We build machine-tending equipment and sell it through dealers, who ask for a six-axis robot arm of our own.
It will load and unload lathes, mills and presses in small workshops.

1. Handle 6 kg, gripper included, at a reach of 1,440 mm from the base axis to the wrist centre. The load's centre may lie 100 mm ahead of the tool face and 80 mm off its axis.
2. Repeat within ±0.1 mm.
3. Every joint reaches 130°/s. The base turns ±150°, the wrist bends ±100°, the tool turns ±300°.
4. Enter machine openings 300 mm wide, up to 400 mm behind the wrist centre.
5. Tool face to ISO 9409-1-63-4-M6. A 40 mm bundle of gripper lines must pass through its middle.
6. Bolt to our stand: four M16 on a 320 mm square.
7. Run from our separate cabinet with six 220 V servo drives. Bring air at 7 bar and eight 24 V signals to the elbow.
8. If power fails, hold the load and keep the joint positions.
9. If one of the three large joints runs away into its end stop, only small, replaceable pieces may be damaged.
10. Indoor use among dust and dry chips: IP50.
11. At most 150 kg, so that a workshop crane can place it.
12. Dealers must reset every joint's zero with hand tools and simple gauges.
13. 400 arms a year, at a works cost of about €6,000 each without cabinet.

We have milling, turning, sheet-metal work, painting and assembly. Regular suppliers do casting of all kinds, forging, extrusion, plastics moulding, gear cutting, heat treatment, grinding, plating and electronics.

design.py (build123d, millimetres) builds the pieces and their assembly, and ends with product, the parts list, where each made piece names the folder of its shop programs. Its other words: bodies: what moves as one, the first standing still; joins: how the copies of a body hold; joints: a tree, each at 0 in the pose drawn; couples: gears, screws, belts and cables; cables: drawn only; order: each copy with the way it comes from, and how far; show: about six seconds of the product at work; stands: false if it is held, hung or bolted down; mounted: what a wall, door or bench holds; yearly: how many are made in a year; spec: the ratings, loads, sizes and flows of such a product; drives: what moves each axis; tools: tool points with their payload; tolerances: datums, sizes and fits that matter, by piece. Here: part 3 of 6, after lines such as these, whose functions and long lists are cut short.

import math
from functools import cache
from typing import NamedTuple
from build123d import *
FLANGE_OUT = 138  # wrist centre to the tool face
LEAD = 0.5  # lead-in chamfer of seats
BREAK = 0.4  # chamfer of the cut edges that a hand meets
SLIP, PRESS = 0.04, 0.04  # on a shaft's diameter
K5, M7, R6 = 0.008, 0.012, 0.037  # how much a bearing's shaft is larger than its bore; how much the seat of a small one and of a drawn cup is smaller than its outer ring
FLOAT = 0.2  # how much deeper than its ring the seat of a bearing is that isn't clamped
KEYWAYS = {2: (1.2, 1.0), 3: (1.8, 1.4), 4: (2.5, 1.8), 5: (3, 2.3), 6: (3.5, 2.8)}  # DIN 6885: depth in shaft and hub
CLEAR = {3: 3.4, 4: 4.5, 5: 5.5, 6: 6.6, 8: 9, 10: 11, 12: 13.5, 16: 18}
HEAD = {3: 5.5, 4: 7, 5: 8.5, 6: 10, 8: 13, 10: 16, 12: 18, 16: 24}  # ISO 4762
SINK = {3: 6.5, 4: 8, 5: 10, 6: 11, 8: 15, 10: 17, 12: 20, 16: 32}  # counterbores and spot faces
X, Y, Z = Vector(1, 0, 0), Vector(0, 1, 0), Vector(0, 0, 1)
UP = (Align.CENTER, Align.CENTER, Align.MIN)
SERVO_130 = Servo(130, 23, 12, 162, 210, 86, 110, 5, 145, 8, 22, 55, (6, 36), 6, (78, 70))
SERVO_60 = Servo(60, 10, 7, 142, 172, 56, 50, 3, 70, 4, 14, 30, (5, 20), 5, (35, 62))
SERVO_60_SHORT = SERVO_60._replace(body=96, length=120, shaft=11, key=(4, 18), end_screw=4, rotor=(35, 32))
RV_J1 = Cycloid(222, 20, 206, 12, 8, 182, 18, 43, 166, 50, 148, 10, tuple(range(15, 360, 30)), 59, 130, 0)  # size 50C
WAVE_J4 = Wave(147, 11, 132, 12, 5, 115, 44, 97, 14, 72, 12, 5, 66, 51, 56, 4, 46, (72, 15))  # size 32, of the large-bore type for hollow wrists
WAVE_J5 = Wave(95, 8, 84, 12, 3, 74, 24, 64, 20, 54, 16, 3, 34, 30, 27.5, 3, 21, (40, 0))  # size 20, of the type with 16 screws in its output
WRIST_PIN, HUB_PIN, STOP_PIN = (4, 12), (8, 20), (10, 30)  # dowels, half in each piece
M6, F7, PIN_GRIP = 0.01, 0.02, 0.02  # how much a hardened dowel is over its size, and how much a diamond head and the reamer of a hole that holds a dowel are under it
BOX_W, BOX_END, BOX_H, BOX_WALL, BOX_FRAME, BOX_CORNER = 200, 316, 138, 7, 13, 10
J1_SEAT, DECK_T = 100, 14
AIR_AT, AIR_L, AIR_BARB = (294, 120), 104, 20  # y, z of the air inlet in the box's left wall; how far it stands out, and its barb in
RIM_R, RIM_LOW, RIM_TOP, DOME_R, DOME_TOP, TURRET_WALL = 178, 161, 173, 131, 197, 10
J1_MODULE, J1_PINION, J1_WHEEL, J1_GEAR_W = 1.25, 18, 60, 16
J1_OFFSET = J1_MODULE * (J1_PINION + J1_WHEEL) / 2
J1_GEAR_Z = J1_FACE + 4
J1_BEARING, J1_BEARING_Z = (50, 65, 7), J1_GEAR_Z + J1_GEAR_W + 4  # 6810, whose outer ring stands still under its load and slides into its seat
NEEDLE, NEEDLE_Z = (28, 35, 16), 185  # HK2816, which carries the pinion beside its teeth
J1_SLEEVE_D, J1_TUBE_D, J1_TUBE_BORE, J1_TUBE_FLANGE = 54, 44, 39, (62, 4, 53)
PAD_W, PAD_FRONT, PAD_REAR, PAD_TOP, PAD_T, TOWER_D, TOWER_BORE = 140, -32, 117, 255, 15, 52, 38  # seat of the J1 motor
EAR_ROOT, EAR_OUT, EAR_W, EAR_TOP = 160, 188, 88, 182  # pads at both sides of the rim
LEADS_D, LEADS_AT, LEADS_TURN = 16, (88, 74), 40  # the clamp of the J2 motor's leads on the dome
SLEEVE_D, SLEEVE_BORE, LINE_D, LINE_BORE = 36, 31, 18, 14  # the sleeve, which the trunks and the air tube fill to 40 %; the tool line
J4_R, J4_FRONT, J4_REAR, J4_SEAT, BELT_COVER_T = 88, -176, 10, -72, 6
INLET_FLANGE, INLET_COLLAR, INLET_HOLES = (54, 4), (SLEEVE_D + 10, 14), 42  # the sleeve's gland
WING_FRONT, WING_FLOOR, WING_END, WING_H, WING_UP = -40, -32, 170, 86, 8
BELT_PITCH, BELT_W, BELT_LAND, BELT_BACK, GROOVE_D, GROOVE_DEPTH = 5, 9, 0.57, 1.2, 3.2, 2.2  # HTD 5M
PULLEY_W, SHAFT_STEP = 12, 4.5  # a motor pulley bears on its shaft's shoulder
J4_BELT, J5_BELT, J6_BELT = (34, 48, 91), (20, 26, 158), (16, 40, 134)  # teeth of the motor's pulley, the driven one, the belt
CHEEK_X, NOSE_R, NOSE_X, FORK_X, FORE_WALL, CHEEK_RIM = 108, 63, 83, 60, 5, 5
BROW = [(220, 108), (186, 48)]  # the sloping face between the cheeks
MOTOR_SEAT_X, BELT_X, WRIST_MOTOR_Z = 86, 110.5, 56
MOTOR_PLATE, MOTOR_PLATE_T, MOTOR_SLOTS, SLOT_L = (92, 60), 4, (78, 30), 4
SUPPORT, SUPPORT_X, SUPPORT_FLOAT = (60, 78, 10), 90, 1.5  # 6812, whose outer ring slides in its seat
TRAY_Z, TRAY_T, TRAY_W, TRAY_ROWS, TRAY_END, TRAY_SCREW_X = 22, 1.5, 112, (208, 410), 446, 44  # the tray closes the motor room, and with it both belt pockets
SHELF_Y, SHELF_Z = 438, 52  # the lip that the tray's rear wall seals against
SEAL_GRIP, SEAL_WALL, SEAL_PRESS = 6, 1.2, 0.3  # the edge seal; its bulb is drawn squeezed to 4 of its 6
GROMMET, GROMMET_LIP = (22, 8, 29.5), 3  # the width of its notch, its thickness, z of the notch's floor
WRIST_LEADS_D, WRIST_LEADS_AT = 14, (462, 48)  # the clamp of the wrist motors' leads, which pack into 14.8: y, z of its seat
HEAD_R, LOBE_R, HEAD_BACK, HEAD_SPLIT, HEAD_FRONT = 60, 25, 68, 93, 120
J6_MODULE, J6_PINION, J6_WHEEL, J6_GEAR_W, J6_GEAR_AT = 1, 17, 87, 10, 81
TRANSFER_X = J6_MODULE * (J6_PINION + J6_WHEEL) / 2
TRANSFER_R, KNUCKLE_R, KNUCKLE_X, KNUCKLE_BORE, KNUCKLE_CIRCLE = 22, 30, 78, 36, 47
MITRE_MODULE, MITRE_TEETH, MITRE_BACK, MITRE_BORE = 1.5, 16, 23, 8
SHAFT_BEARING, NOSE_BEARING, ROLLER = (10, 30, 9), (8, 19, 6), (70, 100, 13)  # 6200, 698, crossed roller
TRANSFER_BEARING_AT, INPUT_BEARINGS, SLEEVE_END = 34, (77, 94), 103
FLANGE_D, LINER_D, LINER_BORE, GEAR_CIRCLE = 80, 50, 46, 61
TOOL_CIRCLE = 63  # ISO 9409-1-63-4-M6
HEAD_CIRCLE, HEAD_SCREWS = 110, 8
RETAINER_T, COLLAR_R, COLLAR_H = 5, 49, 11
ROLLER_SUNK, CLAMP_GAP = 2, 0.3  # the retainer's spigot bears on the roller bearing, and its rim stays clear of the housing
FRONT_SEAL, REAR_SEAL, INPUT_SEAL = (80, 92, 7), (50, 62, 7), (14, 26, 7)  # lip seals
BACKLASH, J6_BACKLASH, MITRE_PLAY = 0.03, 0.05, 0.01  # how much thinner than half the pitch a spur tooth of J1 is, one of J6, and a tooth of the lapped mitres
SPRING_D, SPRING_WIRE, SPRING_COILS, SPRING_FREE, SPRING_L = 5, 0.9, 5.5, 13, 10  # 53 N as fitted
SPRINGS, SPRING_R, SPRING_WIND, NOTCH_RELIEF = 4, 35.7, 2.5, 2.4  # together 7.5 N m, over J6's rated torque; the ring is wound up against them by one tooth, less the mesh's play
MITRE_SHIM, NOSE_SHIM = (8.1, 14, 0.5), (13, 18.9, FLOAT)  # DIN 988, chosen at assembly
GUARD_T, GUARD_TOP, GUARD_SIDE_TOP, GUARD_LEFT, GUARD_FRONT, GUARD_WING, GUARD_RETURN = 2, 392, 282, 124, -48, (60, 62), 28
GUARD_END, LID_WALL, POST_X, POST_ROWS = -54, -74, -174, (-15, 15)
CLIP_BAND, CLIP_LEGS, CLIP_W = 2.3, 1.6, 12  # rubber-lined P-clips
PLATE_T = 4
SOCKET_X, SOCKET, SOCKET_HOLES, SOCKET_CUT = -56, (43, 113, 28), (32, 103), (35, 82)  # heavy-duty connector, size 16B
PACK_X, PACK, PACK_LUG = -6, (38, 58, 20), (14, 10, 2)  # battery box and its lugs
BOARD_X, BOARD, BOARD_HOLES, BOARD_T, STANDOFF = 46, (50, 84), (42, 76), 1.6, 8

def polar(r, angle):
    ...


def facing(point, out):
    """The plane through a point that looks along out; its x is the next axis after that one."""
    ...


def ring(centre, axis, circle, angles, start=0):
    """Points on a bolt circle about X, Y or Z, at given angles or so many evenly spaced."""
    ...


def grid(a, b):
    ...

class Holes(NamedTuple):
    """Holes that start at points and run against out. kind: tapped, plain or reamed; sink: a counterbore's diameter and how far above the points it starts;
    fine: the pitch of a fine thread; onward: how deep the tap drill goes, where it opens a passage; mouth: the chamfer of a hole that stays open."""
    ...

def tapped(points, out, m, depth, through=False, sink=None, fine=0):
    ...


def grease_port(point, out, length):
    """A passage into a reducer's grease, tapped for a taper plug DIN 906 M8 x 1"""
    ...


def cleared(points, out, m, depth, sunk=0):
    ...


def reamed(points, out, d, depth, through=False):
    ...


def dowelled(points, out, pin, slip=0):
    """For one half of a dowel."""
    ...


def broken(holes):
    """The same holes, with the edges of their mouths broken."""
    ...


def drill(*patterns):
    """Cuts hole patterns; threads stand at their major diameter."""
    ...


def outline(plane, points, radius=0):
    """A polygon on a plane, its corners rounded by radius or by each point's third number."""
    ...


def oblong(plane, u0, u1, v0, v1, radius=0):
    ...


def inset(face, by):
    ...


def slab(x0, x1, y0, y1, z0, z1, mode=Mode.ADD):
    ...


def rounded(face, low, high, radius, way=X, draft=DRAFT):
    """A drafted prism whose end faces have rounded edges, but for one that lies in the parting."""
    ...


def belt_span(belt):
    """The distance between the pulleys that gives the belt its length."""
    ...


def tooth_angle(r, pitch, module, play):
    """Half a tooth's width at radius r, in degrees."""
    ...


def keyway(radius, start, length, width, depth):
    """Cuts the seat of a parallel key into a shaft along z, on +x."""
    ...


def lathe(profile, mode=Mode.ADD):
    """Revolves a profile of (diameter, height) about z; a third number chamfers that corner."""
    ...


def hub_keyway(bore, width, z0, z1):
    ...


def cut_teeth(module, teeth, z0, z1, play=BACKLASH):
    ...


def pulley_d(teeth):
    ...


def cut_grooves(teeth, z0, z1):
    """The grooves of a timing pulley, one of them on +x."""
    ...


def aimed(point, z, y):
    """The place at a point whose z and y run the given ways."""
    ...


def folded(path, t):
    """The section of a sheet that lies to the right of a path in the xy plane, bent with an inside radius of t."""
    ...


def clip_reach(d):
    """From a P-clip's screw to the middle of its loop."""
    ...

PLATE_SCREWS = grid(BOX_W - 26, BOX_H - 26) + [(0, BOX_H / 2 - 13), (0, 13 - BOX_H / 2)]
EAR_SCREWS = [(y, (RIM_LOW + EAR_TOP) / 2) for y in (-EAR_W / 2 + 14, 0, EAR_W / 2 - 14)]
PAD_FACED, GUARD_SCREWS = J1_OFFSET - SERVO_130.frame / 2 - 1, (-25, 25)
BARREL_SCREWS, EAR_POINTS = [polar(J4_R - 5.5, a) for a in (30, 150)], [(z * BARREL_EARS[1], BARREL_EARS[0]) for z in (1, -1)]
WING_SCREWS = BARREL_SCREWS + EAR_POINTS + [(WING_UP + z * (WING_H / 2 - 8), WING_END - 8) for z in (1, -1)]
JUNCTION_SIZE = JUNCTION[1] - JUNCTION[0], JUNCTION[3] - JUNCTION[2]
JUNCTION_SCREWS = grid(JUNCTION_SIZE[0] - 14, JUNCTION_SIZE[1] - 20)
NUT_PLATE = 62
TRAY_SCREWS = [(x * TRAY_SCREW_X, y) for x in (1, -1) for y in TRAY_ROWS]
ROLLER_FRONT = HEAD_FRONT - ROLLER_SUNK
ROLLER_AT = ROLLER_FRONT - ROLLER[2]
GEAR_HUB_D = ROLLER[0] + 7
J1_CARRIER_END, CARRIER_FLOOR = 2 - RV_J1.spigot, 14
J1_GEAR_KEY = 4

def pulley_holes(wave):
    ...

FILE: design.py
J4_PULLEY = [(WAVE_J4.bore, 0), (WAVE_J4.in_d, 0), (WAVE_J4.in_d, -2, LEAD), (pulley_d(J4_BELT[1]), -2), (pulley_d(J4_BELT[1]), PULLEY_W, LEAD), (WAVE_J4.bore, PULLEY_W, LEAD)]
J5_PULLEY = [(12, -3), (WAVE_J5.bore - SLIP, -3, LEAD), (WAVE_J5.bore - SLIP, 0), (pulley_d(J5_BELT[1]), 0), (pulley_d(J5_BELT[1]), PULLEY_W, LEAD), (12, PULLEY_W, LEAD)]


def make_j4_pulley():
    with BuildPart() as pulley:
        lathe(J4_PULLEY)
        cut_grooves(J4_BELT[1], -2, PULLEY_W)
        drill(pulley_holes(WAVE_J4))
    return pulley.part


def make_j5_pulley():
    with BuildPart() as pulley:
        lathe(J5_PULLEY)
        cut_grooves(J5_BELT[1], 0, PULLEY_W)
        drill(pulley_holes(WAVE_J5))
    return pulley.part


J4_TUBE_D, J4_TUBE_BORE, J4_TUBE_L, J4_TUBE_FLANGE = WAVE_J4.bore - 2, 40, 114, (66, 5, 56)
J4_TUBE = [(J4_TUBE_BORE, -J4_TUBE_L, 1), (J4_TUBE_D, -J4_TUBE_L, LEAD), (J4_TUBE_D, 0), (J4_TUBE_FLANGE[0], 0), (J4_TUBE_FLANGE[0], J4_TUBE_FLANGE[1], LEAD), (J4_TUBE_BORE, J4_TUBE_FLANGE[1], 2.5)]
J4_TUBE_HOLES = cleared(ring((0, 0, J4_TUBE_FLANGE[1]), Z, J4_TUBE_FLANGE[2], 4, 45), Z, 4, J4_TUBE_FLANGE[1])


def make_j4_cable_tube():
    with BuildPart() as tube:
        lathe(J4_TUBE)
        drill(J4_TUBE_HOLES)
    return tube.part


# ================================================================ drive of J6; z runs outward from the wrist centre
SLEEVE_SCREW, INPUT_END = SLEEVE_END - 5, BELT_X + PULLEY_W / 2
INPUT_SEAT = SHAFT_BEARING[1] - M7
SLEEVE = [(INPUT_SEAT, KNUCKLE_X - 7, LEAD), (KNUCKLE_BORE - SLIP, KNUCKLE_X - 7, LEAD), (KNUCKLE_BORE - SLIP, KNUCKLE_X), (SUPPORT[0] - 0.2, KNUCKLE_X, 1), (SUPPORT[0] - 0.2, SUPPORT_X - 1),
          (SUPPORT[0] + K5, SUPPORT_X), (SUPPORT[0] + K5, SUPPORT_X + SUPPORT[2]),
          (SUPPORT[0] + 5, SUPPORT_X + SUPPORT[2]), (SUPPORT[0] + 5, SLEEVE_END, LEAD), (INPUT_SEAT, SLEEVE_END, LEAD), (INPUT_SEAT, INPUT_BEARINGS[1]), (INPUT_SEAL[1], INPUT_BEARINGS[1], LEAD),
          (INPUT_SEAL[1], INPUT_BEARINGS[0] + SHAFT_BEARING[2]), (INPUT_SEAT, INPUT_BEARINGS[0] + SHAFT_BEARING[2])]
SLEEVE_HOLES = cleared(ring((0, 0, SLEEVE_SCREW), Z, KNUCKLE_CIRCLE, 4, 45), Z, 4, SLEEVE_SCREW - KNUCKLE_X, SLEEVE_END - SLEEVE_SCREW)


def make_wrist_sleeve():
    with BuildPart() as sleeve:
        lathe(SLEEVE)
        drill(SLEEVE_HOLES)
    return sleeve.part


MITRE_FACE, MITRE_TOE, MITRE_KEY, PULLEY_KEY, COLLAR_D = 6, 9.5, (2, 10), (3, 10), 14
MITRE_SEAT, BEARING_SEAT, PULLEY_SEAT, NOSE_SEAT = MITRE_BORE + M7, SHAFT_BEARING[0] + K5, SHAFT_BEARING[0] - 0.01, NOSE_BEARING[0] + K5
MITRE_SHOULDER = MITRE_BACK + MITRE_SHIM[2]
INPUT_SHAFT = [(0, TRANSFER_X + MITRE_TOE), (MITRE_SEAT, TRANSFER_X + MITRE_TOE, LEAD), (MITRE_SEAT, TRANSFER_X + MITRE_SHOULDER), (COLLAR_D, TRANSFER_X + MITRE_SHOULDER), (COLLAR_D, INPUT_BEARINGS[0]),
               (BEARING_SEAT, INPUT_BEARINGS[0]), (BEARING_SEAT, SLEEVE_END - 0.5), (PULLEY_SEAT, SLEEVE_END - 0.5), (PULLEY_SEAT, INPUT_END - 0.5, LEAD), (0, INPUT_END - 0.5)]
INPUT_KEYS = [(MITRE_BORE, TRANSFER_X + MITRE_TOE + 2, MITRE_KEY), (SHAFT_BEARING[0], SLEEVE_END + 1.5, PULLEY_KEY)]
INPUT_HOLE = tapped([(0, 0, INPUT_END - 0.5)], Z, 4, 10)


def make_j6_input_shaft():
    with BuildPart() as shaft:
        lathe(INPUT_SHAFT)
        for d, start, (width, length) in INPUT_KEYS:
            keyway(d / 2, start, length, width, KEYWAYS[width][0])
        drill(INPUT_HOLE)
    return shaft.part


# the spacer is also the track of the input's lip seal
SPACER = [(SHAFT_BEARING[0] + 0.1, INPUT_BEARINGS[0] + SHAFT_BEARING[2]), (INPUT_SEAL[0], INPUT_BEARINGS[0] + SHAFT_BEARING[2], LEAD), (INPUT_SEAL[0], INPUT_BEARINGS[1]), (SHAFT_BEARING[0] + 0.1, INPUT_BEARINGS[1])]


def make_bearing_spacer():
    with BuildPart() as spacer:
        lathe(SPACER)
    return spacer.part


J6_TEETH = J6_GEAR_AT - 0.5, J6_GEAR_AT + J6_GEAR_W + 0.5
PINION_SHAFT = [(0, MITRE_TOE), (MITRE_SEAT, MITRE_TOE, LEAD), (MITRE_SEAT, MITRE_SHOULDER), (BEARING_SEAT, MITRE_SHOULDER), (BEARING_SEAT, TRANSFER_BEARING_AT + SHAFT_BEARING[2]),
                (COLLAR_D, TRANSFER_BEARING_AT + SHAFT_BEARING[2]), (COLLAR_D, J6_TEETH[0]), (J6_MODULE * (J6_PINION + 2), J6_TEETH[0]), (J6_MODULE * (J6_PINION + 2), J6_TEETH[1], 0.3),
                (NOSE_BEARING[0] + 2.5, J6_TEETH[1]), (NOSE_BEARING[0] + 2.5, HEAD_SPLIT), (NOSE_SEAT, HEAD_SPLIT), (NOSE_SEAT, HEAD_SPLIT + NOSE_BEARING[2], LEAD), (0, HEAD_SPLIT + NOSE_BEARING[2])]
PINION_KEY = (MITRE_BORE, MITRE_TOE + 2, MITRE_KEY)


def make_j6_pinion_shaft():
    d, start, (width, length) = PINION_KEY
    with BuildPart() as shaft:
        lathe(PINION_SHAFT)
        keyway(d / 2, start, length, width, KEYWAYS[width][0])
        cut_teeth(J6_MODULE, J6_PINION, *J6_TEETH, J6_BACKLASH)
    return shaft.part


# The J6 gear is split. Its ring floats on a hub that is screwed on with the gear, and springs that lie half in the hub and half in the ring press the two rows of teeth on opposite flanks
# of the pinion. At rest the rows stand in line. Wound up by one tooth, the ring follows what centre distance, run-out, hardening and wear leave of the mesh's 0.1 of play.
ROLLER_MID, GEAR_SCREW, GEAR_BORE, GEAR_TIP = ROLLER_AT + ROLLER[2] / 2, J6_GEAR_AT + 4, LINER_D + 0.4, J6_MODULE * (J6_WHEEL + 2)
RING_TEETH, MAIN_TEETH = (J6_GEAR_AT, J6_GEAR_AT + J6_GEAR_W / 2), (J6_GEAR_AT + J6_GEAR_W / 2 + FLOAT, J6_GEAR_AT + J6_GEAR_W)
GEAR_SPIGOT, GEAR_JOINT = 72, MAIN_TEETH[0] + 2
J6_GEAR = [(GEAR_BORE, GEAR_JOINT), (GEAR_SPIGOT, GEAR_JOINT), (GEAR_SPIGOT, MAIN_TEETH[0], 0.3), (GEAR_TIP, MAIN_TEETH[0], 0.3), (GEAR_TIP, MAIN_TEETH[1], 0.3), (GEAR_HUB_D, MAIN_TEETH[1]), (GEAR_HUB_D, ROLLER_AT),
           (ROLLER[0] - 0.02, ROLLER_AT), (ROLLER[0] - 0.02, ROLLER_MID - 0.1, LEAD), (GEAR_BORE, ROLLER_MID - 0.1, LEAD)]
J6_RING = [(GEAR_SPIGOT, J6_GEAR_AT, LEAD), (GEAR_TIP, J6_GEAR_AT, 0.3), (GEAR_TIP, RING_TEETH[1], 0.3), (GEAR_SPIGOT, RING_TEETH[1], 0.3)]
HUB_LIP = (GEAR_SPIGOT + 9, J6_GEAR_AT - 1.2)  # it keeps ring and springs in
J6_HUB = [(GEAR_BORE, HUB_LIP[1], LEAD), (*HUB_LIP, 0.3), (HUB_LIP[0], J6_GEAR_AT), (GEAR_SPIGOT - SLIP, J6_GEAR_AT), (GEAR_SPIGOT - SLIP, GEAR_JOINT, LEAD), (GEAR_BORE, GEAR_JOINT)]
J6_GEAR_HOLES = cleared(ring((0, 0, GEAR_JOINT), Z, GEAR_CIRCLE, 8, 22.5), -Z, 4, ROLLER_MID - GEAR_JOINT)
J6_HUB_HOLES = cleared(ring((0, 0, GEAR_SCREW), Z, GEAR_CIRCLE, 8, 22.5), -Z, 4, GEAR_JOINT - GEAR_SCREW, GEAR_SCREW - HUB_LIP[1])


def make_j6_gear():
    with BuildPart() as gear:
        lathe(J6_GEAR)
        cut_teeth(J6_MODULE, J6_WHEEL, *MAIN_TEETH, J6_BACKLASH)
        drill(J6_GEAR_HOLES)
    return gear.part


def spring_notch(side):
    """The notch on +x in the ring (1) or the hub (-1). The spring bears on one end of it, and the cutter runs on past its corners."""
    floor, mouth, r = SPRING_R + side * (SPRING_D / 2 + 0.1), SPRING_R - side * SPRING_D / 2, NOTCH_RELIEF / 2
    ends = -side * SPRING_L / 2, side * (SPRING_L / 2 + SPRING_WIND)
    with BuildSketch() as notch:
        add(oblong(Plane.XY, mouth, floor, *ends))
        with Locations((floor, ends[0] + side * r), (floor, ends[1] - side * r)):
            Circle(r)
    return Pos(0, 0, J6_GEAR_AT) * notch.sketch.face()

def cut_notches(side):
    with PolarLocations(0, SPRINGS):
        add(extrude(spring_notch(side), amount=GEAR_JOINT - J6_GEAR_AT, dir=Z, mode=Mode.PRIVATE), mode=Mode.SUBTRACT)


def make_j6_gear_ring():
    with BuildPart() as gear:
        lathe(J6_RING)
        cut_teeth(J6_MODULE, J6_WHEEL, *RING_TEETH, J6_BACKLASH)
        cut_notches(1)
    return gear.part


def make_j6_gear_hub():
    with BuildPart() as hub:
        lathe(J6_HUB)
        cut_notches(-1)
        drill(J6_HUB_HOLES)
    return hub.part


@cache
def make_j6_gear_spring():
    with BuildPart() as spring:
        lathe([(SPRING_D - 2 * SPRING_WIRE, 0), (SPRING_D, 0), (SPRING_D, SPRING_L), (SPRING_D - 2 * SPRING_WIRE, SPRING_L)])
    return spring.part


LINER_COLLAR = (LINER_D + 4, 2.5)
TOOL_FLANGE = [(LINER_D, ROLLER_MID + 0.1), (ROLLER[0] - 0.02, ROLLER_MID + 0.1, LEAD), (ROLLER[0] - 0.02, ROLLER_FRONT), (FLANGE_D - 3, ROLLER_FRONT), (FLANGE_D, ROLLER_FRONT + 3), (FLANGE_D, FLANGE_OUT, 1),
               (LINER_COLLAR[0] + 0.2, FLANGE_OUT, BREAK), (LINER_COLLAR[0] + 0.2, FLANGE_OUT - LINER_COLLAR[1]), (LINER_D, FLANGE_OUT - LINER_COLLAR[1], LEAD)]
FLANGE_HOLES = {  # the gear's screws; bolt circle and dowel of ISO 9409-1-63-4-M6
    "gear": tapped(ring((0, 0, ROLLER_MID + 0.1), Z, GEAR_CIRCLE, 8, 22.5), -Z, 4, 10),
    "tool": broken(tapped(ring((0, 0, FLANGE_OUT), Z, TOOL_CIRCLE, 4, 45), Z, 6, 9)),
    "dowel": broken(reamed(ring((0, 0, FLANGE_OUT), Z, TOOL_CIRCLE, (90,)), Z, 6, 7))}


def make_tool_flange():
    with BuildPart() as flange:
        lathe(TOOL_FLANGE)
        drill(*FLANGE_HOLES.values())
    return flange.part


LINER = [(LINER_BORE, HEAD_BACK + 1, LEAD), (LINER_D - 0.1, HEAD_BACK + 1, 1), (LINER_D - 0.1, HEAD_FRONT - 1), (LINER_D + 2 * PRESS, HEAD_FRONT), (LINER_D + 2 * PRESS, FLANGE_OUT - LINER_COLLAR[1]),
         (LINER_COLLAR[0], FLANGE_OUT - LINER_COLLAR[1]), (LINER_COLLAR[0], FLANGE_OUT - 0.5), (LINER_BORE, FLANGE_OUT - 0.5, 1)]


def make_flange_liner():
    with BuildPart() as liner:
        lathe(LINER)
    return liner.part


SEAL_AT = HEAD_FRONT + COLLAR_H - FRONT_SEAL[2]
RETAINER = [(ROLLER[1] - 12, ROLLER_FRONT, LEAD), (ROLLER[1] - SLIP, ROLLER_FRONT, LEAD), (ROLLER[1] - SLIP, HEAD_FRONT + CLAMP_GAP), (2 * HEAD_R, HEAD_FRONT + CLAMP_GAP, LEAD),
            (2 * HEAD_R, HEAD_FRONT + RETAINER_T, LEAD), (2 * COLLAR_R, HEAD_FRONT + RETAINER_T), (2 * COLLAR_R, HEAD_FRONT + COLLAR_H, 1),
            (FRONT_SEAL[1], HEAD_FRONT + COLLAR_H, LEAD), (FRONT_SEAL[1], SEAL_AT), (ROLLER[1] - 12, SEAL_AT)]
RETAINER_HOLES = cleared(ring((0, 0, HEAD_FRONT + RETAINER_T), Z, HEAD_CIRCLE, HEAD_SCREWS, 180 / HEAD_SCREWS), Z, 4, RETAINER_T)


def make_bearing_retainer():
    with BuildPart() as retainer:
        lathe(RETAINER)
        drill(RETAINER_HOLES)
    return retainer.part


# ================================================================ flat sheet, from z = 0 upward
def openings(holes=(), slots=(), windows=()):
    """Cuts (x, y, d) holes, (x, y, d) slots along x and (x, y, width, height, radius) windows out of a sketch."""
    for x, y, d in holes:
        with Locations((x, y)):
            Circle(d / 2, mode=Mode.SUBTRACT)
    for x, y, d in slots:
        with Locations((x, y)):
            SlotCenterToCenter(SLOT_L, d, mode=Mode.SUBTRACT)
    for x, y, width, height, radius in windows:
        with Locations((x, y)):
            RectangleRounded(width, height, radius, mode=Mode.SUBTRACT)


def sized(points, d):
    return [(x, y, d) for x, y in points]


SOCKET_POINTS = [(SOCKET_X + x, y) for x, y in grid(*SOCKET_HOLES)]
PACK_POINTS = [(PACK_X, side * (PACK[1] + PACK_LUG[1]) / 2) for side in (1, -1)]
BOARD_POINTS = [(BOARD_X + x, y) for x, y in grid(*BOARD_HOLES)]
PLATE_HOLES = {"socket": tapped([(*p, PLATE_T) for p in SOCKET_POINTS], Z, 4, PLATE_T, True), "inside": tapped([(*p, 0) for p in PACK_POINTS + BOARD_POINTS], -Z, 3, PLATE_T, True)}


def make_connector_plate():
    with BuildPart() as plate:
        with BuildSketch() as blank:
            RectangleRounded(BOX_W - 10, BOX_H - 10, 5)
            openings(sized(PLATE_SCREWS, CLEAR[5]), windows=[(SOCKET_X, 0, *SOCKET_CUT, 2)])
        extrude(blank.sketch, amount=PLATE_T)
        drill(*PLATE_HOLES.values())
    return plate.part


BELT_COVER_HOLES = tapped(ring((0, 0, BELT_COVER_T), Z, J4_TUBE_FLANGE[2], 4, 45), Z, 4, BELT_COVER_T, True)
BELT_COVER_SCREWS = cleared([(*p, BELT_COVER_T) for p in WING_SCREWS], Z, 4, BELT_COVER_T)


def make_belt_cover():
    with BuildPart() as cover:
        with BuildSketch() as blank:
            Circle(J4_R - 1)
            add(oblong(Plane.XY, WING_UP + 1 - WING_H / 2, WING_UP + WING_H / 2 - 1, 0, WING_END - 1, 11))
            fillet([v for v in blank.vertices() if J4_R / 2 < v.Y < J4_R], 10)
            for z, x in EAR_POINTS:
                add(oblong(Plane.XY, z - 6, z + 6, x - 6, x + 20, 5))
            openings([(0, 0, J4_TUBE_D + 0.4)])
        extrude(blank.sketch, amount=BELT_COVER_T)
        drill(BELT_COVER_HOLES, BELT_COVER_SCREWS)
    return cover.part


JUNCTION_T = 2


def make_junction_cover():
    with BuildPart() as cover:
        with BuildSketch() as blank:
            RectangleRounded(*JUNCTION_SIZE, 6)
            openings(sized(JUNCTION_SCREWS, CLEAR[4]))
        extrude(blank.sketch, amount=JUNCTION_T)
    return cover.part


MOTOR_TAPS = tapped(ring((0, 0, 0), Z, SERVO_60.circle, 4, 45), -Z, SERVO_60.screw, MOTOR_PLATE_T, True)


def make_nut_plate():
    with BuildPart() as plate:
        with BuildSketch() as blank:
            RectangleRounded(NUT_PLATE, NUT_PLATE, 8)
            openings([(0, 0, 36)])
        extrude(blank.sketch, amount=MOTOR_PLATE_T)
        drill(MOTOR_TAPS)
    return plate.part


def make_motor_plate():
    with BuildPart() as plate:
        with BuildSketch() as blank:
            RectangleRounded(*MOTOR_PLATE, 5)
            openings([(0, 0, SERVO_60.pilot + 0.2)], sized(grid(*MOTOR_SLOTS), CLEAR[4]))
        extrude(blank.sketch, amount=MOTOR_PLATE_T)
        drill(MOTOR_TAPS)
    return plate.part


# ================================================================ bent sheet: each is a path in xy, drawn along z
def tray_path(short):
    """Rear wall, floor and front wall; the walls end so far short of the casting."""
    return [(TRAY_END, SHELF_Z - short), (TRAY_END, TRAY_Z - TRAY_T), (BROW[1][0] + 5, TRAY_Z - TRAY_T), (BROW[1][0] + 5, BROW[1][1] - short)]


TRAY_PATH = tray_path(FORK_X - TRAY_W / 2)
WRIST_LEADS = [(7, 3.6, 1.8), (5, 2.6, -4.3), (7, -3.6, 1.8), (5, -2.6, -4.3)]  # power and encoder of J5 and of J6: diameter, and x and z in their bundle


@cache
def make_motor_tray():
    width, t, floor = GROMMET
    with BuildPart() as tray:
        extrude(folded(TRAY_PATH, TRAY_T), amount=TRAY_W / 2, both=True)
        slab(TRAY_END - t, TRAY_END + t, floor, SHELF_Z, -width / 2, width / 2, Mode.SUBTRACT)
        drill(cleared([(y, TRAY_Z, x) for x, y in TRAY_SCREWS], Y, 4, TRAY_T))
    return tray.part


def grommet_block(mode=Mode.ADD):
    (width, t, floor), middle = GROMMET, TRAY_END - TRAY_T / 2
    slab(middle - t / 2, middle + t / 2, floor - GROMMET_LIP, SHELF_Z + SEAL_PRESS, -width / 2 - GROMMET_LIP, width / 2 + GROMMET_LIP, mode)


def make_tray_seal():
    """It is pushed onto the tray's edge, from one side of the grommet all round to the other."""
    (rear, rear_top), (_, low), _, (front, front_top) = TRAY_PATH
    bare = [(rear + 5, rear_top - SEAL_GRIP), (rear + 5, low - 5), (front - 5, low - 5), (front - 5, front_top - SEAL_GRIP)]
    with BuildPart() as seal:
        extrude(inset(folded(tray_path(SEAL_WALL - SEAL_PRESS), TRAY_T), -SEAL_WALL), amount=FORK_X + SEAL_PRESS, both=True)
        extrude(outline(Plane.XY, bare), amount=TRAY_W / 2 - SEAL_GRIP, both=True, mode=Mode.SUBTRACT)
        add(make_motor_tray(), mode=Mode.SUBTRACT)
        grommet_block(Mode.SUBTRACT)
    return seal.part


def make_tray_grommet():
    """It is slit to go round the leads, and the tray's notch slides onto it."""
    with BuildPart() as grommet:
        grommet_block()
        add(make_motor_tray(), mode=Mode.SUBTRACT)
        drill(*[Holes([(TRAY_END + GROMMET[1], WRIST_LEADS_AT[1] - clip_reach(WRIST_LEADS_D).Z + z, x)], X, d, 2 * GROMMET[1]) for d, x, z in WRIST_LEADS])
    return grommet.part


GUARD_LOW, GUARD_SKIRT, GUARD_CORNER = DOME_TOP + 3, EAR_TOP + 4, 44
GUARD_NOSE = (-EAR_OUT + polar(GUARD_WING[1], GUARD_WING[0])[1], GUARD_FRONT - polar(GUARD_WING[1], GUARD_WING[0])[0])
GUARD_PATH = [(GUARD_LEFT, PAD_REAR - GUARD_RETURN), (GUARD_LEFT, PAD_REAR), (-EAR_OUT, PAD_REAR), (-EAR_OUT, GUARD_FRONT), GUARD_NOSE, (GUARD_END, GUARD_NOSE[1])]
LINE_CLIP_AT = (-30, 238)  # y, z of its screw
GUARD_HOLES = {
    "pad": cleared([(x, PAD_REAR + GUARD_T, PAD_TOP - 8) for x in GUARD_SCREWS], Y, 6, GUARD_T),
    "ear": cleared([(-EAR_OUT - GUARD_T, y, z) for y, z in EAR_SCREWS], -X, 6, GUARD_T),
    "clip": cleared([(-EAR_OUT - GUARD_T, *LINE_CLIP_AT)], -X, 5, GUARD_T),
    "spare": cleared([(x, PAD_REAR + GUARD_T, z) for x, z in ((-166, 348), (-149, 323))], Y, 5, GUARD_T)}  # for the user's hose clamps
GUARD_REAR = [(-EAR_OUT - 5, GUARD_LOW), (GUARD_LEFT + 5, GUARD_LOW), (GUARD_LEFT + 5, GUARD_TOP - GUARD_CORNER), (GUARD_LEFT - 6, GUARD_TOP - GUARD_CORNER), (GUARD_LEFT - 6 - GUARD_CORNER, GUARD_TOP),
              (-EAR_OUT + 6, GUARD_TOP), (-EAR_OUT + 6, GUARD_SIDE_TOP), (-EAR_OUT - 5, GUARD_SIDE_TOP)]
GUARD_SIDE = [(PAD_REAR - 30, GUARD_LOW), (PAD_REAR - 30, GUARD_SIDE_TOP), (GUARD_FRONT - 60, GUARD_SIDE_TOP), (GUARD_FRONT - 60, GUARD_SKIRT), (GUARD_FRONT + 6, GUARD_SKIRT), (GUARD_FRONT + 6, RIM_LOW + 2),
              (EAR_W / 2, RIM_LOW + 2), (EAR_W / 2 + 20, GUARD_LOW)]
GUARD_DOME = [(-DOME_R + 25, RIM_LOW), (0, RIM_LOW), (0, GUARD_LOW), (-DOME_R + 50, GUARD_LOW), (-DOME_R + 25, GUARD_SKIRT)]  # where the front wall clears the dome


def make_cable_guard():
    with BuildPart() as guard:
        extrude(folded(GUARD_PATH, GUARD_T), amount=GUARD_TOP)
        with BuildPart(mode=Mode.INTERSECT):
            extrude(outline(Plane.XZ.offset(30 - PAD_REAR), GUARD_REAR), amount=40, dir=Y)
            extrude(outline(Plane.YZ.offset(-EAR_OUT - 5), GUARD_SIDE), amount=EAR_OUT, dir=X)
        extrude(outline(Plane.XZ, GUARD_DOME), amount=100, mode=Mode.SUBTRACT)
        drill(*GUARD_HOLES.values())
    return guard.part


class Conduit(NamedTuple):
    """A bulkhead elbow on the guard's lid, and the conduit that it takes."""
    at: tuple
    d: float
    height: float
    reach: float
    turn: float
    hose: float
    bore: float


SLEEVE_ELBOW, LINE_ELBOW = Conduit((-128, -44), 40, 30, 40, 165, SLEEVE_D, SLEEVE_BORE), Conduit((-164, 90), 25, 40, 28, 100, LINE_D, LINE_BORE)
LID_TOP, LID_STEP = GUARD_SIDE_TOP + GUARD_T, -24
LID_PATH = [(-EAR_OUT - GUARD_T, LID_TOP), (LID_WALL, LID_TOP), (LID_WALL, GUARD_TOP)]
LID_PLAN = [(LID_WALL + 5, PAD_REAR - 1), (-EAR_OUT - GUARD_T, PAD_REAR - 1), (-EAR_OUT - GUARD_T, GUARD_FRONT - 1), (GUARD_NOSE[0] - 1, GUARD_NOSE[1] - GUARD_T), (LID_WALL - 6, GUARD_NOSE[1] - GUARD_T), (LID_WALL - 6, LID_STEP), (LID_WALL + 5, LID_STEP)]
LID_HOLES = [*[(*c.at, c.d + 0.2) for c in (SLEEVE_ELBOW, LINE_ELBOW)], *sized([(POST_X, y) for y in POST_ROWS], CLEAR[5])]


def make_guard_lid():
    with BuildPart() as lid:
        extrude(Plane.XZ * folded(LID_PATH, GUARD_T), amount=PAD_REAR, both=True)
        with BuildSketch() as plan:
            add(outline(Plane.XY, LID_PLAN))
            openings(LID_HOLES)
        extrude(plan.sketch, amount=GUARD_TOP, mode=Mode.INTERSECT)
    return lid.part


def make_backup_board():
    with BuildPart() as board:
        with BuildSketch() as blank:
            RectangleRounded(*BOARD, 2)
            openings(sized(grid(*BOARD_HOLES), 3.2))
        extrude(blank.sketch, amount=BOARD_T)
    return board.part


# ================================================================ bought: servo motors; the shaft points along z, the sockets along y
class Plug(NamedTuple):
    """A keyed round connector with an elbow."""
    d: float
    pitch: float
    height: float
    reach: float


# Power goes through M28 and M17 plugs, whose earth contact leads; no motor's encoder plug fits its power socket.
TALL_PLUG, POWER_PLUG, M17_PLUG, M12_PLUG = Plug(28, 1.5, 88, 34), Plug(28, 1.5, 32, 30), Plug(17, 1, 20, 22), Plug(12, 1, 15, 18)
BOSS_H, POWER_BOX = 4, (44, 22)


def servo_sockets(m):
    """The place and size of the power socket and of the encoder's."""
    if m == SERVO_60_SHORT:
        return [(aimed((x, 0, -m.length - 1), -Z, Y), plug) for x, plug in ((11, M17_PLUG), (-12, M12_PLUG))]
    power, signal, boss, along = (POWER_PLUG, M17_PLUG, POWER_BOX[1] if m == SERVO_130 else BOSS_H, 0.6) if m.frame > 100 else (M17_PLUG, M12_PLUG, BOSS_H, 0.86)
    return [(aimed((0, m.frame / 2 + boss, -m.body * along), Y, Z), power), (aimed((0, m.cap / 2 + BOSS_H, -(m.body + m.length) / 2), Y, Z), signal)]


def rotor_profile(m, gap=0):
    """Journal, magnets, journal, brake disc and encoder disc; with gap, the room that they turn in."""
    journal, (d, length) = m.shaft + 3 + (0.1 if gap else 0), m.rotor
    start = -m.flange - 8
    profile = [(journal, m.spigot + (0 if gap else SHAFT_STEP - 3))]
    for disc_d, top, thick in ((d, start, length), (0.9 * d, 22 - m.body, 5), (0.6 * d, -m.body - 6, 2)):
        profile += [(journal, top + gap), (disc_d + 2 * gap, top + gap), (disc_d + 2 * gap, top - thick - gap), (journal, top - thick - gap)]
    return profile + [(journal, -m.body - 11 - gap), (0, -m.body - 11 - gap)]


@cache
def make_servo_case(m):
    half, notch = m.frame / 2, m.corner
    side = [(half, notch - half, 1.5), (half, half - notch, 1.5), (half - notch, half - notch, notch / 3)]
    cross = [(*tuple(Vector(*p[:2]).rotate(Axis.Z, 90 * k))[:2], p[2]) for k in range(4) for p in side]
    with BuildPart() as case:
        extrude(oblong(Plane.XY, -half, half, -half, half, m.frame / 9), amount=-m.flange)
        extrude(outline(Plane.XY.offset(-m.flange), cross), amount=m.flange - m.body)
        shield = m.frame / 5
        with BuildSketch(Plane.XY.offset(-m.flange - shield / 2), mode=Mode.PRIVATE) as flutes:
            with PolarLocations(half, 4):
                with GridLocations(1, m.frame / 10, 1, 6 if m.frame > 100 else 2):
                    Rectangle(m.frame / 25, m.frame / 20)
        extrude(flutes.sketch, amount=m.flange + 1.5 * shield - m.body, mode=Mode.SUBTRACT)
        lathe([(0, -m.length), (m.cap, -m.length, 3), (m.cap, -m.body), (0, -m.body)])
        with Locations(*ring((0, 0, -m.body), Z, m.cap - 2, 4, 45)):
            Cylinder(m.frame / 22, m.length - m.body - 4, align=(Align.CENTER, Align.CENTER, Align.MAX))
            Cylinder(m.frame / 32, m.length - m.body - 1, align=(Align.CENTER, Align.CENTER, Align.MAX))  # the cap's screws
        lathe([(0, 0), (m.pilot - SLIP, 0), (m.pilot - SLIP, m.spigot, LEAD), (0, m.spigot)])
        for place, plug in servo_sockets(m):
            with Locations(place):
                Box(plug.d + 6, plug.d + 6, BOSS_H + 5, align=(Align.CENTER, Align.CENTER, Align.MAX))
                Cylinder(plug.d / 2, plug.d / 2, align=UP)
        if m == SERVO_130:
            w, h = POWER_BOX
            add(rounded(oblong(Plane(servo_sockets(m)[0][0]).offset(-h - 3), -w / 2, w / 2, -w / 2, w / 2, 4), 0, h + 3, 2, Y))
        if m.frame > SERVO_60.frame:
            ring_groove(m.pilot, 0, -1)
        lathe([(0, m.spigot), *rotor_profile(m, 0.5)], Mode.SUBTRACT)
        drill(cleared(ring((0, 0, 0), Z, m.circle, 4, 45), Z, m.screw, m.flange))
    return case.part


def shaft_hole(m):
    return tapped([(0, 0, m.reach)], Z, m.end_screw, 3 * m.end_screw)


@cache
def make_servo_rotor(m):
    (width, length), profile = m.key, rotor_profile(m)
    with BuildPart() as rotor:
        lathe([(0, m.reach), (m.shaft - 0.01, m.reach, LEAD), (m.shaft - 0.01, profile[0][1]), *profile])
        add(make_key(width, length).moved(key_place(m.shaft, m.reach - 2 - length, m.key)))
        drill(shaft_hole(m))
    return rotor.part


@cache
def make_plug(plug):
    """It screws onto a socket that stands on z = 0, and its lead leaves along y."""
    d, body = plug.d, 0.95 * plug.d
    with BuildPart() as elbow:
        lathe([(0, d / 2), (d, d / 2), (d, 0), (1.25 * d, 0, LEAD), (1.25 * d, 0.65 * d, LEAD), (body, 0.65 * d), (body, plug.height + body / 2, body / 5), (0, plug.height + body / 2)])
        for z in range(round(1.1 * d), round(plug.height - d), round(0.7 * d)):
            lathe([(0, z), (1.12 * d, z, 1), (1.12 * d, z + 0.4 * d, 1), (0, z + 0.4 * d)])
        with Locations(facing((0, 0, plug.height), Y)):
            Cylinder(0.38 * d, plug.reach, align=UP)
        with Locations(facing((0, 0.7 * plug.reach, plug.height), Y)):
            Cylinder(0.46 * d, 0.25 * plug.reach, align=UP)
    return elbow.part


# ================================================================ bought: reducers
CORD, SQUEEZE = 1.5, 0.3  # O-rings


def ring_groove(bore, z, way):
    """The groove of an O-ring in the face at z; way is where the metal lies."""
    lathe([(bore, z), (bore + 2.7 * CORD, z), (bore + 2.7 * CORD, z + way * (CORD - SQUEEZE)), (bore, z + way * (CORD - SQUEEZE))], Mode.SUBTRACT)


def seated(place, z, way):
    """Where the O-ring of that groove lies."""
    return place * Pos(0, 0, z + way * (CORD / 2 - SQUEEZE))


def carrier_profile(rv, gap=0):
    """The carrier between its two main bearings; with gap, the room that it turns in."""
    d, end = rv.out_d - SLIP + 2 * gap, 2 - rv.spigot
    return [(d, end - 4 * gap), (d, 2 - gap), (d + 8, 2 - gap), (d + 8, rv.flange - 2 + gap), (d, rv.flange - 2 + gap), (d, rv.out, LEAD)]


def case_holes(rv):
    points = ring((0, 0, 0), Z, rv.circle, rv.screws)
    return tapped(points, -Z, rv.screw, rv.flange, True) if rv == RV_J1 else cleared([p + Z * rv.flange for p in points], Z, rv.screw, rv.flange)


def output_holes(rv):
    dowel = dowelled(ring((0, 0, rv.out), Z if rv == RV_J1 else -Z, rv.out_circle, (rv.pin,)), Z, HUB_PIN, SLIP)
    if rv == RV_J1:
        return [cleared(ring((0, 0, -2), Z, rv.out_circle, rv.out_angles), -Z, rv.out_screw, rv.out + 2, -2 - J1_CARRIER_END),
                tapped(ring((0, 0, J1_CARRIER_END), Z, J1_TUBE_FLANGE[2], 4, 45), -Z, 4, 8), grease_port((0, J1_OFFSET, J1_CARRIER_END), -Z, rv.out - J1_CARRIER_END), dowel]
    return [tapped(ring((0, 0, rv.out), -Z, rv.out_circle, rv.out_angles), Z, rv.out_screw, 2 * rv.out_screw), dowel]


def make_cycloid_case(rv):
    with BuildPart() as case:
        lathe([(0, -rv.spigot), (rv.body_d - SLIP, -rv.spigot, 1), (rv.body_d - SLIP, 0), (rv.flange_d, 0, LEAD), (rv.flange_d, rv.flange, 1), (rv.body_d, rv.flange), (rv.body_d, rv.body, 1), (0, rv.body)])
        lathe([(0, -rv.out), (rv.out_d + 0.16, -rv.out), *carrier_profile(rv, 0.1)[1:], (0, rv.out)], Mode.SUBTRACT)
        if rv != RV_J1:
            ring_groove(rv.body_d, 0, 1)
        drill(case_holes(rv))
    return case.part


def make_cycloid_output(rv):
    profile = carrier_profile(rv)
    end = profile[0][1]
    floor = [(rv.bore, end + CARRIER_FLOOR), (J1_TUBE_D, end + CARRIER_FLOOR), (J1_TUBE_D, end, LEAD)] if rv == RV_J1 else [(rv.bore, end)]
    with BuildPart() as output:
        lathe([*profile, (rv.bore, rv.out), *floor])
        ring_groove(rv.seal_d, rv.out, -1)
        drill(*output_holes(rv))
    return output.part


GEAR_KEY = (J1_SLEEVE_D, J1_GEAR_Z - J1_SEAT + 1, (J1_GEAR_KEY, 14))


def make_centre_shaft():
    """The hollow input of the J1 reducer."""
    d, start, (width, length) = GEAR_KEY
    foot, gear, bearing = J1_CARRIER_END + CARRIER_FLOOR + 0.5, J1_GEAR_Z - J1_SEAT, J1_BEARING_Z - J1_SEAT
    with BuildPart() as shaft:
        lathe([(J1_TUBE_D + 2, foot), (RV_J1.bore - 0.2, foot), (RV_J1.bore - 0.2, gear), (d + PRESS, gear), (d + PRESS, gear + J1_GEAR_W, LEAD), (J1_BEARING[0] + 3, gear + J1_GEAR_W), (J1_BEARING[0] + 3, bearing),
               (J1_BEARING[0] + K5, bearing), (J1_BEARING[0] + K5, bearing + J1_BEARING[2], LEAD), (J1_TUBE_D + 2, bearing + J1_BEARING[2])])
        keyway(d / 2, start, length, width, KEYWAYS[width][0])
    return shaft.part


INPUT_GRIP = 28  # from a motor shaft's end to the head of the screw that holds the input gear


def make_input_gear(rv, m, end):
    """On a motor's shaft, from its flange to end."""
    start, sink = m.spigot + 4, SINK[m.end_screw]
    with BuildPart() as gear:
        lathe([(m.shaft, start, LEAD), (rv.bore - 0.4, start, LEAD), (rv.bore - 0.4, end, LEAD), (sink, end), (sink, m.reach + INPUT_GRIP), (CLEAR[m.end_screw], m.reach + INPUT_GRIP), (CLEAR[m.end_screw], m.reach), (m.shaft, m.reach)])
        hub_keyway(m.shaft, m.key[0], start, m.reach - 1)
    return gear.part


def wave_holes(w):
    return {"case": cleared(ring((0, 0, -w.flange), Z, w.circle, w.screws), -Z, w.screw, w.flange),
            "output": tapped(ring((0, 0, w.out), Z, w.out_circle, w.out_screws), Z, w.out_screw, 11),
            "input": tapped(ring((0, 0, -w.in_end), Z, w.in_circle, 6), -Z, w.in_screw, 10)}


def wave_room(w, gap):
    """The output with its crossed roller race and flexspline, and the input with its wave generator."""
    d, front = w.out_d - SLIP + 2 * gap, w.out - 6
    output = [(d - 8, -w.behind + 5 - gap), (d - 8, -w.flange - gap), (d, -w.flange - gap), (d, -gap), (d + 5, -gap), (d + 5, front - 3 + gap), (d, front - 3 + gap), (d, w.out + gap)]
    hub = w.in_d - SLIP + 2 * gap
    return output, [(hub, -w.in_end), (hub, -w.behind + 7 - gap), (hub + 12, -w.behind + 7 - gap), (hub + 12, -w.behind + 15 + gap), (w.bore + 8 + 2 * gap, -w.behind + 15 + gap), (w.bore + 8 + 2 * gap, w.out - 3 + gap)]


def make_wave_case(w):
    output, hub = wave_room(w, 0.1)
    with BuildPart() as case:
        lathe([hub[0][:1] + (-w.behind,), (w.body_d - 3, -w.behind, 2), (w.body_d - 3, -w.flange), (w.flange_d, -w.flange, LEAD), (w.flange_d, 0, LEAD), (w.body_d - SLIP, 0), (w.body_d - SLIP, w.out - 6, LEAD),
               (output[-1][0], w.out - 6), *output[-2::-1], (hub[0][0], output[0][1])])
        drill(wave_holes(w)["case"])
    return case.part


def make_wave_output(w):
    output, hub = wave_room(w, 0)[0], wave_room(w, 0.1)[1]
    with BuildPart() as part:
        lathe([*output[:-1], (*output[-1], LEAD), (w.bore, w.out), (w.bore, hub[-1][1]), *hub[:2:-1], (hub[2][0], output[0][1])])
        drill(wave_holes(w)["output"], dowelled(ring((0, 0, w.out), Z, w.pin[0], (w.pin[1],)), Z, WRIST_PIN, SLIP))
    return part.part


def make_wave_input(w):
    hub = wave_room(w, 0)[1]
    with BuildPart() as part:
        lathe([(*hub[0], 0.3), *hub[1:], (w.bore, hub[-1][1]), (w.bore, -w.in_end, 0.3)])
        drill(wave_holes(w)["input"])
    return part.part


# ================================================================ bought: belts, pulleys, gears, bearings, seals
def make_belt(belt, turned=0):
    """The driven pulley turns about z, the motor's lies on +x; turned: degrees that the driven pulley stands off a groove on -x."""
    (r1, r2), span = (n * BELT_PITCH / (2 * math.pi) for n in belt[:2]), belt_span(belt)
    a, length = math.asin((r2 - r1) / span), belt[2] * BELT_PITCH
    arc, run = r2 * (math.pi / 2 + a), span * math.cos(a)

    def at(s, h):
        s = (s + r2 * math.radians(turned) + length / 2) % length - length / 2
        side, s = math.copysign(1, s), abs(s)
        t = math.pi + (min(s, arc) / r2 if s < arc + run else arc / r2 + (s - arc - run) / r1)
        centre, r, along = (0, r2, max(s - arc, 0)) if s < arc + run else (span, r1, 0)
        return centre + (r + h) * math.cos(t) - along * math.sin(t), side * ((r + h) * math.sin(t) + along * math.cos(t))

    tooth = [(-1.45, 0), (-1.2, 1.3), (0, 2), (1.2, 1.3), (1.45, 0)]
    inside = [at(k * BELT_PITCH + u, 0.02 - BELT_LAND - depth) for k in range(belt[2]) for u, depth in tooth]
    ends = [((r + BELT_BACK) * math.sin(a) + x, (r + BELT_BACK) * math.cos(a)) for r, x in ((r2, 0), (r1, span))]
    with BuildPart() as loop:
        with BuildLine() as back:
            Line(*ends)
            ThreePointArc(ends[1], (span + r1 + BELT_BACK, 0), (ends[1][0], -ends[1][1]))
            Line(*[(x, -y) for x, y in ends])
            ThreePointArc((ends[0][0], -ends[0][1]), (-r2 - BELT_BACK, 0), ends[0])
        extrude(Face(back.wire(), [Wire.make_polygon(inside)]), amount=BELT_W / 2, both=True)
    return loop.part


@cache
def make_motor_pulley(teeth, m):
    """Flanged, from the shaft's shoulder to just past its end."""
    d, end = pulley_d(teeth), m.reach + 0.5
    with BuildPart() as pulley:
        lathe([(m.shaft, SHAFT_STEP, 0.3), (m.shaft + 9, SHAFT_STEP, LEAD), (m.shaft + 9, end - PULLEY_W), (d + 6, end - PULLEY_W), (d + 6, end - PULLEY_W + 1), (d, end - PULLEY_W + 1), (d, end - 1), (d + 6, end - 1), (d + 6, end), (m.shaft, end)])
        cut_grooves(teeth, end - PULLEY_W + 1, end - 1)
        hub_keyway(m.shaft, m.key[0], 0, end)
    return pulley.part


def make_j6_pulley():
    d, bore = pulley_d(J6_BELT[1]), SHAFT_BEARING[0]
    with BuildPart() as pulley:
        lathe([(bore, SLEEVE_END, 0.3), (COLLAR_D + 1, SLEEVE_END), (COLLAR_D + 1, INPUT_END - PULLEY_W), (d, INPUT_END - PULLEY_W), (d, INPUT_END, LEAD), (bore, INPUT_END)])
        cut_grooves(J6_BELT[1], SLEEVE_END, INPUT_END)
        hub_keyway(bore, PULLEY_KEY[0], SLEEVE_END, INPUT_END)
    return pulley.part


MITRE_SCREW = tapped([(0, MITRE_BORE / 2 + 5.8, MITRE_BACK - 4)], Y, 3, 6.5, True)


@cache
def make_mitre_gear():
    """The apex of its cone is the origin, and a tooth lies on +x."""
    m, r = MITRE_MODULE, MITRE_MODULE * MITRE_TEETH / 2
    cone = r * math.sqrt(2)
    toe, heel = (cone - MITRE_FACE) / cone, Plane((r, 0, r), x_dir=(1, 0, -1), z_dir=(1, 0, 1))
    radii = (cone - 1.5 * m, cone - 0.5 * m, cone, cone + 0.5 * m, cone + m)
    flank = [polar(q, tooth_angle(q, cone, m, MITRE_PLAY)) for q in radii]
    tooth = outline(heel, [(u - cone, v) for u, v in flank] + [(u - cone, -v) for u, v in flank[::-1]])
    root = (r - 1.25 * m / math.sqrt(2), r + 1.25 * m / math.sqrt(2))
    with BuildPart() as gear:
        lathe([(MITRE_BORE, MITRE_TOE), (2 * toe * root[0] - 3, MITRE_TOE), (2 * toe * root[0] - 0.4, toe * root[1] - 0.3), (2 * root[0] + 0.2, root[1] + 0.1), (2 * root[0] - 2, root[1] + 1.5), (2 * root[0] - 2, MITRE_BACK, LEAD), (MITRE_BORE, MITRE_BACK, 0.3)])
        with BuildPart(mode=Mode.PRIVATE) as one:
            loft([tooth, tooth.transform_geometry(Matrix([[toe, 0, 0, 0], [0, toe, 0, 0], [0, 0, toe, 0], [0, 0, 0, 1]]))], ruled=True)
        with PolarLocations(0, MITRE_TEETH):
            add(one.part)
        hub_keyway(MITRE_BORE, MITRE_KEY[0], 0, MITRE_BACK)
        drill(MITRE_SCREW)
    return gear.part


@cache
def make_bearing_ring(size, outer):
    """One ring of a slim bearing on z = 0; the inner one carries the row of balls or rollers."""
    d, big, b = size
    pitch, ball, gap = (d + big) / 2, (big - d) / 4, 0.1 if outer else 0
    race = [(pitch - ball + 2 * gap, 0), (pitch - ball + 2 * gap, 0.2 * b - gap), (pitch + ball + 2 * gap, 0.3 * b - gap), (pitch + ball + 2 * gap, 0.7 * b + gap), (pitch - ball + 2 * gap, 0.8 * b + gap), (pitch - ball + 2 * gap, b)]
    with BuildPart() as part:
        lathe([*race, (big if outer else d, b, 0.3), (big if outer else d, 0, 0.3)])
    return part.part


@cache
def make_ball_bearing(size, outer):
    """One ring of a deep groove ball bearing on z = 0; the outer one carries balls and shields."""
    d, big, b = size
    with BuildPart() as part:
        lathe([(d + 0.35 * (big - d), 0), (big, 0, 0.3), (big, b, 0.3), (d + 0.35 * (big - d), b)] if outer else [(d, 0), (d + 0.32 * (big - d), 0), (d + 0.32 * (big - d), b), (d, b)])
    return part.part


def make_needle_bearing(cup):
    """The drawn cup on z = 0, or its cage of needles."""
    d, big, b = NEEDLE
    with BuildPart() as part:
        lathe([(d + 1, 0), (big, 0, LEAD), (big, b, LEAD), (d + 1, b), (d + 1, b - 1), (big - 2, b - 1), (big - 2, 1), (d + 1, 1)] if cup else [(d, 1.2), (big - 2.04, 1.2), (big - 2.04, b - 1.2), (d, b - 1.2)])
    return part.part


def make_shaft_seal(size):
    d, big, b = size
    with BuildPart() as seal:
        lathe([(big + 0.1, 0), (big + 0.1, b), (d + 1, b), (d + 1, 0.5 * b), (d - 0.3, 0.3 * b), (d + 2.5, 0.15 * b), (d + 3.5, b - 2), (big - 3, b - 2), (big - 3, 0)])
    return seal.part


@cache
def make_o_ring(bore):
    with BuildPart() as o_ring:
        Torus((bore + CORD) / 2, CORD / 2)
    return o_ring.part


# ================================================================ bought: fasteners and fittings
@cache
def make_screw(m, length):
    """ISO 4762."""
    with BuildPart() as screw:
        lathe([(0, -length), (m, -length, 0.12 * m), (m, 0), (HEAD[m], 0), (HEAD[m], m, 0.1 * m), (0, m)])
        hexagon(0.75 * m, m / 2, m, Mode.SUBTRACT)
    return screw.part

def make_set_screw(m=3):
    """ISO 4026, 5 long."""
    with BuildPart() as screw:
        lathe([(0, -5), (m, -5, 0.12 * m), (m, 0), (0, 0)])
        hexagon(m / 2, -2, 0, Mode.SUBTRACT)
    return screw.part


def hexagon(across, z0, z1, mode=Mode.ADD):
    extrude(Plane.XY.offset(z0) * Face(Wire.make_polygon([polar(across / math.sqrt(3), 30 + 60 * k) for k in range(6)])), amount=z1 - z0, dir=Z, mode=mode)


@cache
def make_washer(bore, d, t):
    with BuildPart() as washer:
        lathe([(bore, 0), (d, 0), (d, t), (bore, t)])
    return washer.part


@cache
def make_nut(m, across, height):
    with BuildPart() as nut:
        hexagon(across, 0, height)
        Cylinder(m / 2, height, align=UP, mode=Mode.SUBTRACT)
    return nut.part


@cache
def make_key(width, length):
    """DIN 6885 A: it lies on x = 0 and runs along z."""
    with BuildPart() as key:
        with BuildSketch(Plane.YZ) as side:
            SlotOverall(length, width - 0.02, rotation=90)
        extrude(side.sketch, amount=width)
    return key.part


def key_place(d, start, key):
    return Pos(d / 2 - KEYWAYS[key[0]][0], 0, start + key[1] / 2)


@cache
def make_dowel(d, length, over=0):
    with BuildPart() as dowel:
        lathe([(0, 0), (d + over, 0, 0.1 * d), (d + over, length, 0.1 * d), (0, length)])
    return dowel.part


@cache
def make_diamond_pin(d, length):
    """Its upper half is relieved along x, so that it only clocks the link that a pilot centres."""
    with BuildPart() as pin:
        lathe([(0, 0), (d + M6, 0, 0.1 * d), (d + M6, length / 2), (d - F7, length / 2), (d - F7, length, 0.1 * d), (0, length)])
        for side in (1, -1):
            relief = [(side * x, y) for x, y in ((0.5, d / 2 + 1), (0.35 * d, 0), (0.5, -d / 2 - 1), (d, -d / 2 - 1), (d, d / 2 + 1))]
            extrude(outline(Plane.XY.offset(length / 2), relief), amount=length / 2, dir=Z, mode=Mode.SUBTRACT)
    return pin.part


def make_grease_plug():
    with BuildPart() as plug:
        lathe([(0, -8), (10, -8, 1), (10, 0), (14, 0), (14, 3, LEAD), (0, 3)])
        hexagon(5, -2, 3, Mode.SUBTRACT)
    return plug.part


@cache
def make_taper_plug():
    with BuildPart() as plug:
        lathe([(0, -8), (8, -8, 0.6), (8, 0, 0.6), (0, 0)])
        hexagon(4, -4, 0, Mode.SUBTRACT)
    return plug.part


def make_air_coupling():
    with BuildPart() as coupling:
        lathe([(5, -AIR_BARB), (6, -AIR_BARB), (7, 6 - AIR_BARB), (6, 6 - AIR_BARB), (6, -7), (10, -7, LEAD), (10, 0), (17, 0), (17, 14), (26, 14, 2), (26, AIR_L - 28, 2), (18, AIR_L - 28), (18, AIR_L - 14),
               (30, AIR_L - 14, 2), (30, AIR_L, 2), (8, AIR_L), (8, AIR_L - 26), (5, AIR_L - 26)])
    return coupling.part


OUTLET_L = 38


def make_air_outlet():
    """A quick coupling whose valve is open while a plug is in it."""
    with BuildPart() as coupling:
        lathe([(5, -AIR_BARB), (6, -AIR_BARB), (7, 6 - AIR_BARB), (6, 6 - AIR_BARB), (6, -7), (10, -7, LEAD), (10, 0), (14, 0), (14, 18), (19, 18, 1), (19, OUTLET_L, 1), (9, OUTLET_L), (9, 20), (5, 20)])
        hexagon(17, 0, 10)
        Cylinder(2.5, 40, mode=Mode.SUBTRACT)
    return coupling.part


def make_sleeve_gland():
    """Its collar is screwed down on the sleeve."""
    (w, t), (d, length) = INLET_FLANGE, INLET_COLLAR
    with BuildPart() as gland:
        extrude(oblong(Plane.XY, -w / 2, w / 2, -w / 2, w / 2, 6), amount=t)
        lathe([(0, t), (d, t), (d, t + length, 2), (0, t + length)])
        Cylinder(SLEEVE_D / 2, 2 * (t + length), mode=Mode.SUBTRACT)
        drill(cleared([(*p, t) for p in grid(INLET_HOLES, INLET_HOLES)], Z, 4, t))
    return gland.part


@cache
def make_cable_tie():
    """Drawn tight into the jackets of leads that run along y."""
    inner = LEADS_D / 2
    with BuildPart() as tie:
        with Locations(facing((0, 0, 0), Y)):
            Cylinder(inner + 1.2, 4.8)
            Cylinder(inner, 4.8, mode=Mode.SUBTRACT)
        slab(-3.8, 3.8, -3.8, 3.8, inner + 0.2, inner + 5.4)
    return tie.part


EYE_T, EYE_L = 0.8, 18


def make_ring_terminal():
    """Its wire leaves along x."""
    with BuildPart() as terminal:
        Cylinder(4.75, EYE_T, align=UP)
        slab(0, 8, -1.7, 1.7, 0, EYE_T)
        with Locations(facing((7.3, 0, 2.5), X)):
            Cylinder(2.45, EYE_L - 7.3, align=UP)
        Cylinder(2.65, 4, mode=Mode.SUBTRACT)
    return terminal.part


@cache
def make_p_clip(d):
    """Its screw stands on z, and the cable runs along y."""
    centre = clip_reach(d)
    with BuildPart() as clip:
        slab(centre.X, 6, -CLIP_W / 2, CLIP_W / 2, 0, CLIP_LEGS)
        with Locations(facing(centre + Z * 0.01, Y)):
            Cylinder(d / 2 + CLIP_BAND - 0.05, CLIP_W + 2)
            Cylinder(d / 2, CLIP_W + 2, mode=Mode.SUBTRACT)
        Cylinder(2.65, 10, mode=Mode.SUBTRACT)
    return clip.part


@cache
def make_bush(hole, bore, flange):
    with BuildPart() as bush:
        lathe([(bore, -8, 1), (hole + 0.3, -8, 0.6), (hole + 0.3, 0), (flange, 0), (flange, 2, 1), (bore, 2, 1)])
    return bush.part


def make_conduit_elbow(c):
    """The conduit leaves along y."""
    outlet = c.hose + 7
    with BuildPart() as elbow:
        lathe([(0, -10), (c.d, -10, LEAD), (c.d, 0), (outlet + 3, 0), (outlet + 3, c.height + outlet / 2 + 2, c.d / 5), (0, c.height + outlet / 2 + 2)])
        hexagon(outlet + 6, 0, 6)
        with Locations(facing((0, 0, c.height), Y)):
            Cylinder(outlet / 2, c.reach, align=UP)
        drill(Holes([(0, 0, -10)], -Z, c.bore + 1, c.height + c.bore / 2 + 11), *[Holes([(0, c.reach, c.height)], Y, d, depth) for d, depth in ((c.bore, c.reach), (c.hose, c.reach / 3))])
    return elbow.part


GLAND_D = 25


@cache
def make_gland():
    with BuildPart() as gland:
        lathe([(0, -9), (GLAND_D, -9, LEAD), (GLAND_D, 0), (29, 0), (29, 30, 5), (0, 30)])
        hexagon(30, 0, 7)
        hexagon(30, 12, 22)
        Cylinder(LINE_D / 2, 70, mode=Mode.SUBTRACT)
    return gland.part


SOCKET_FOOT, HOOD_H, HOOD_GLANDS, INSERT = 5, 76, (-22, 22), (34, 78)
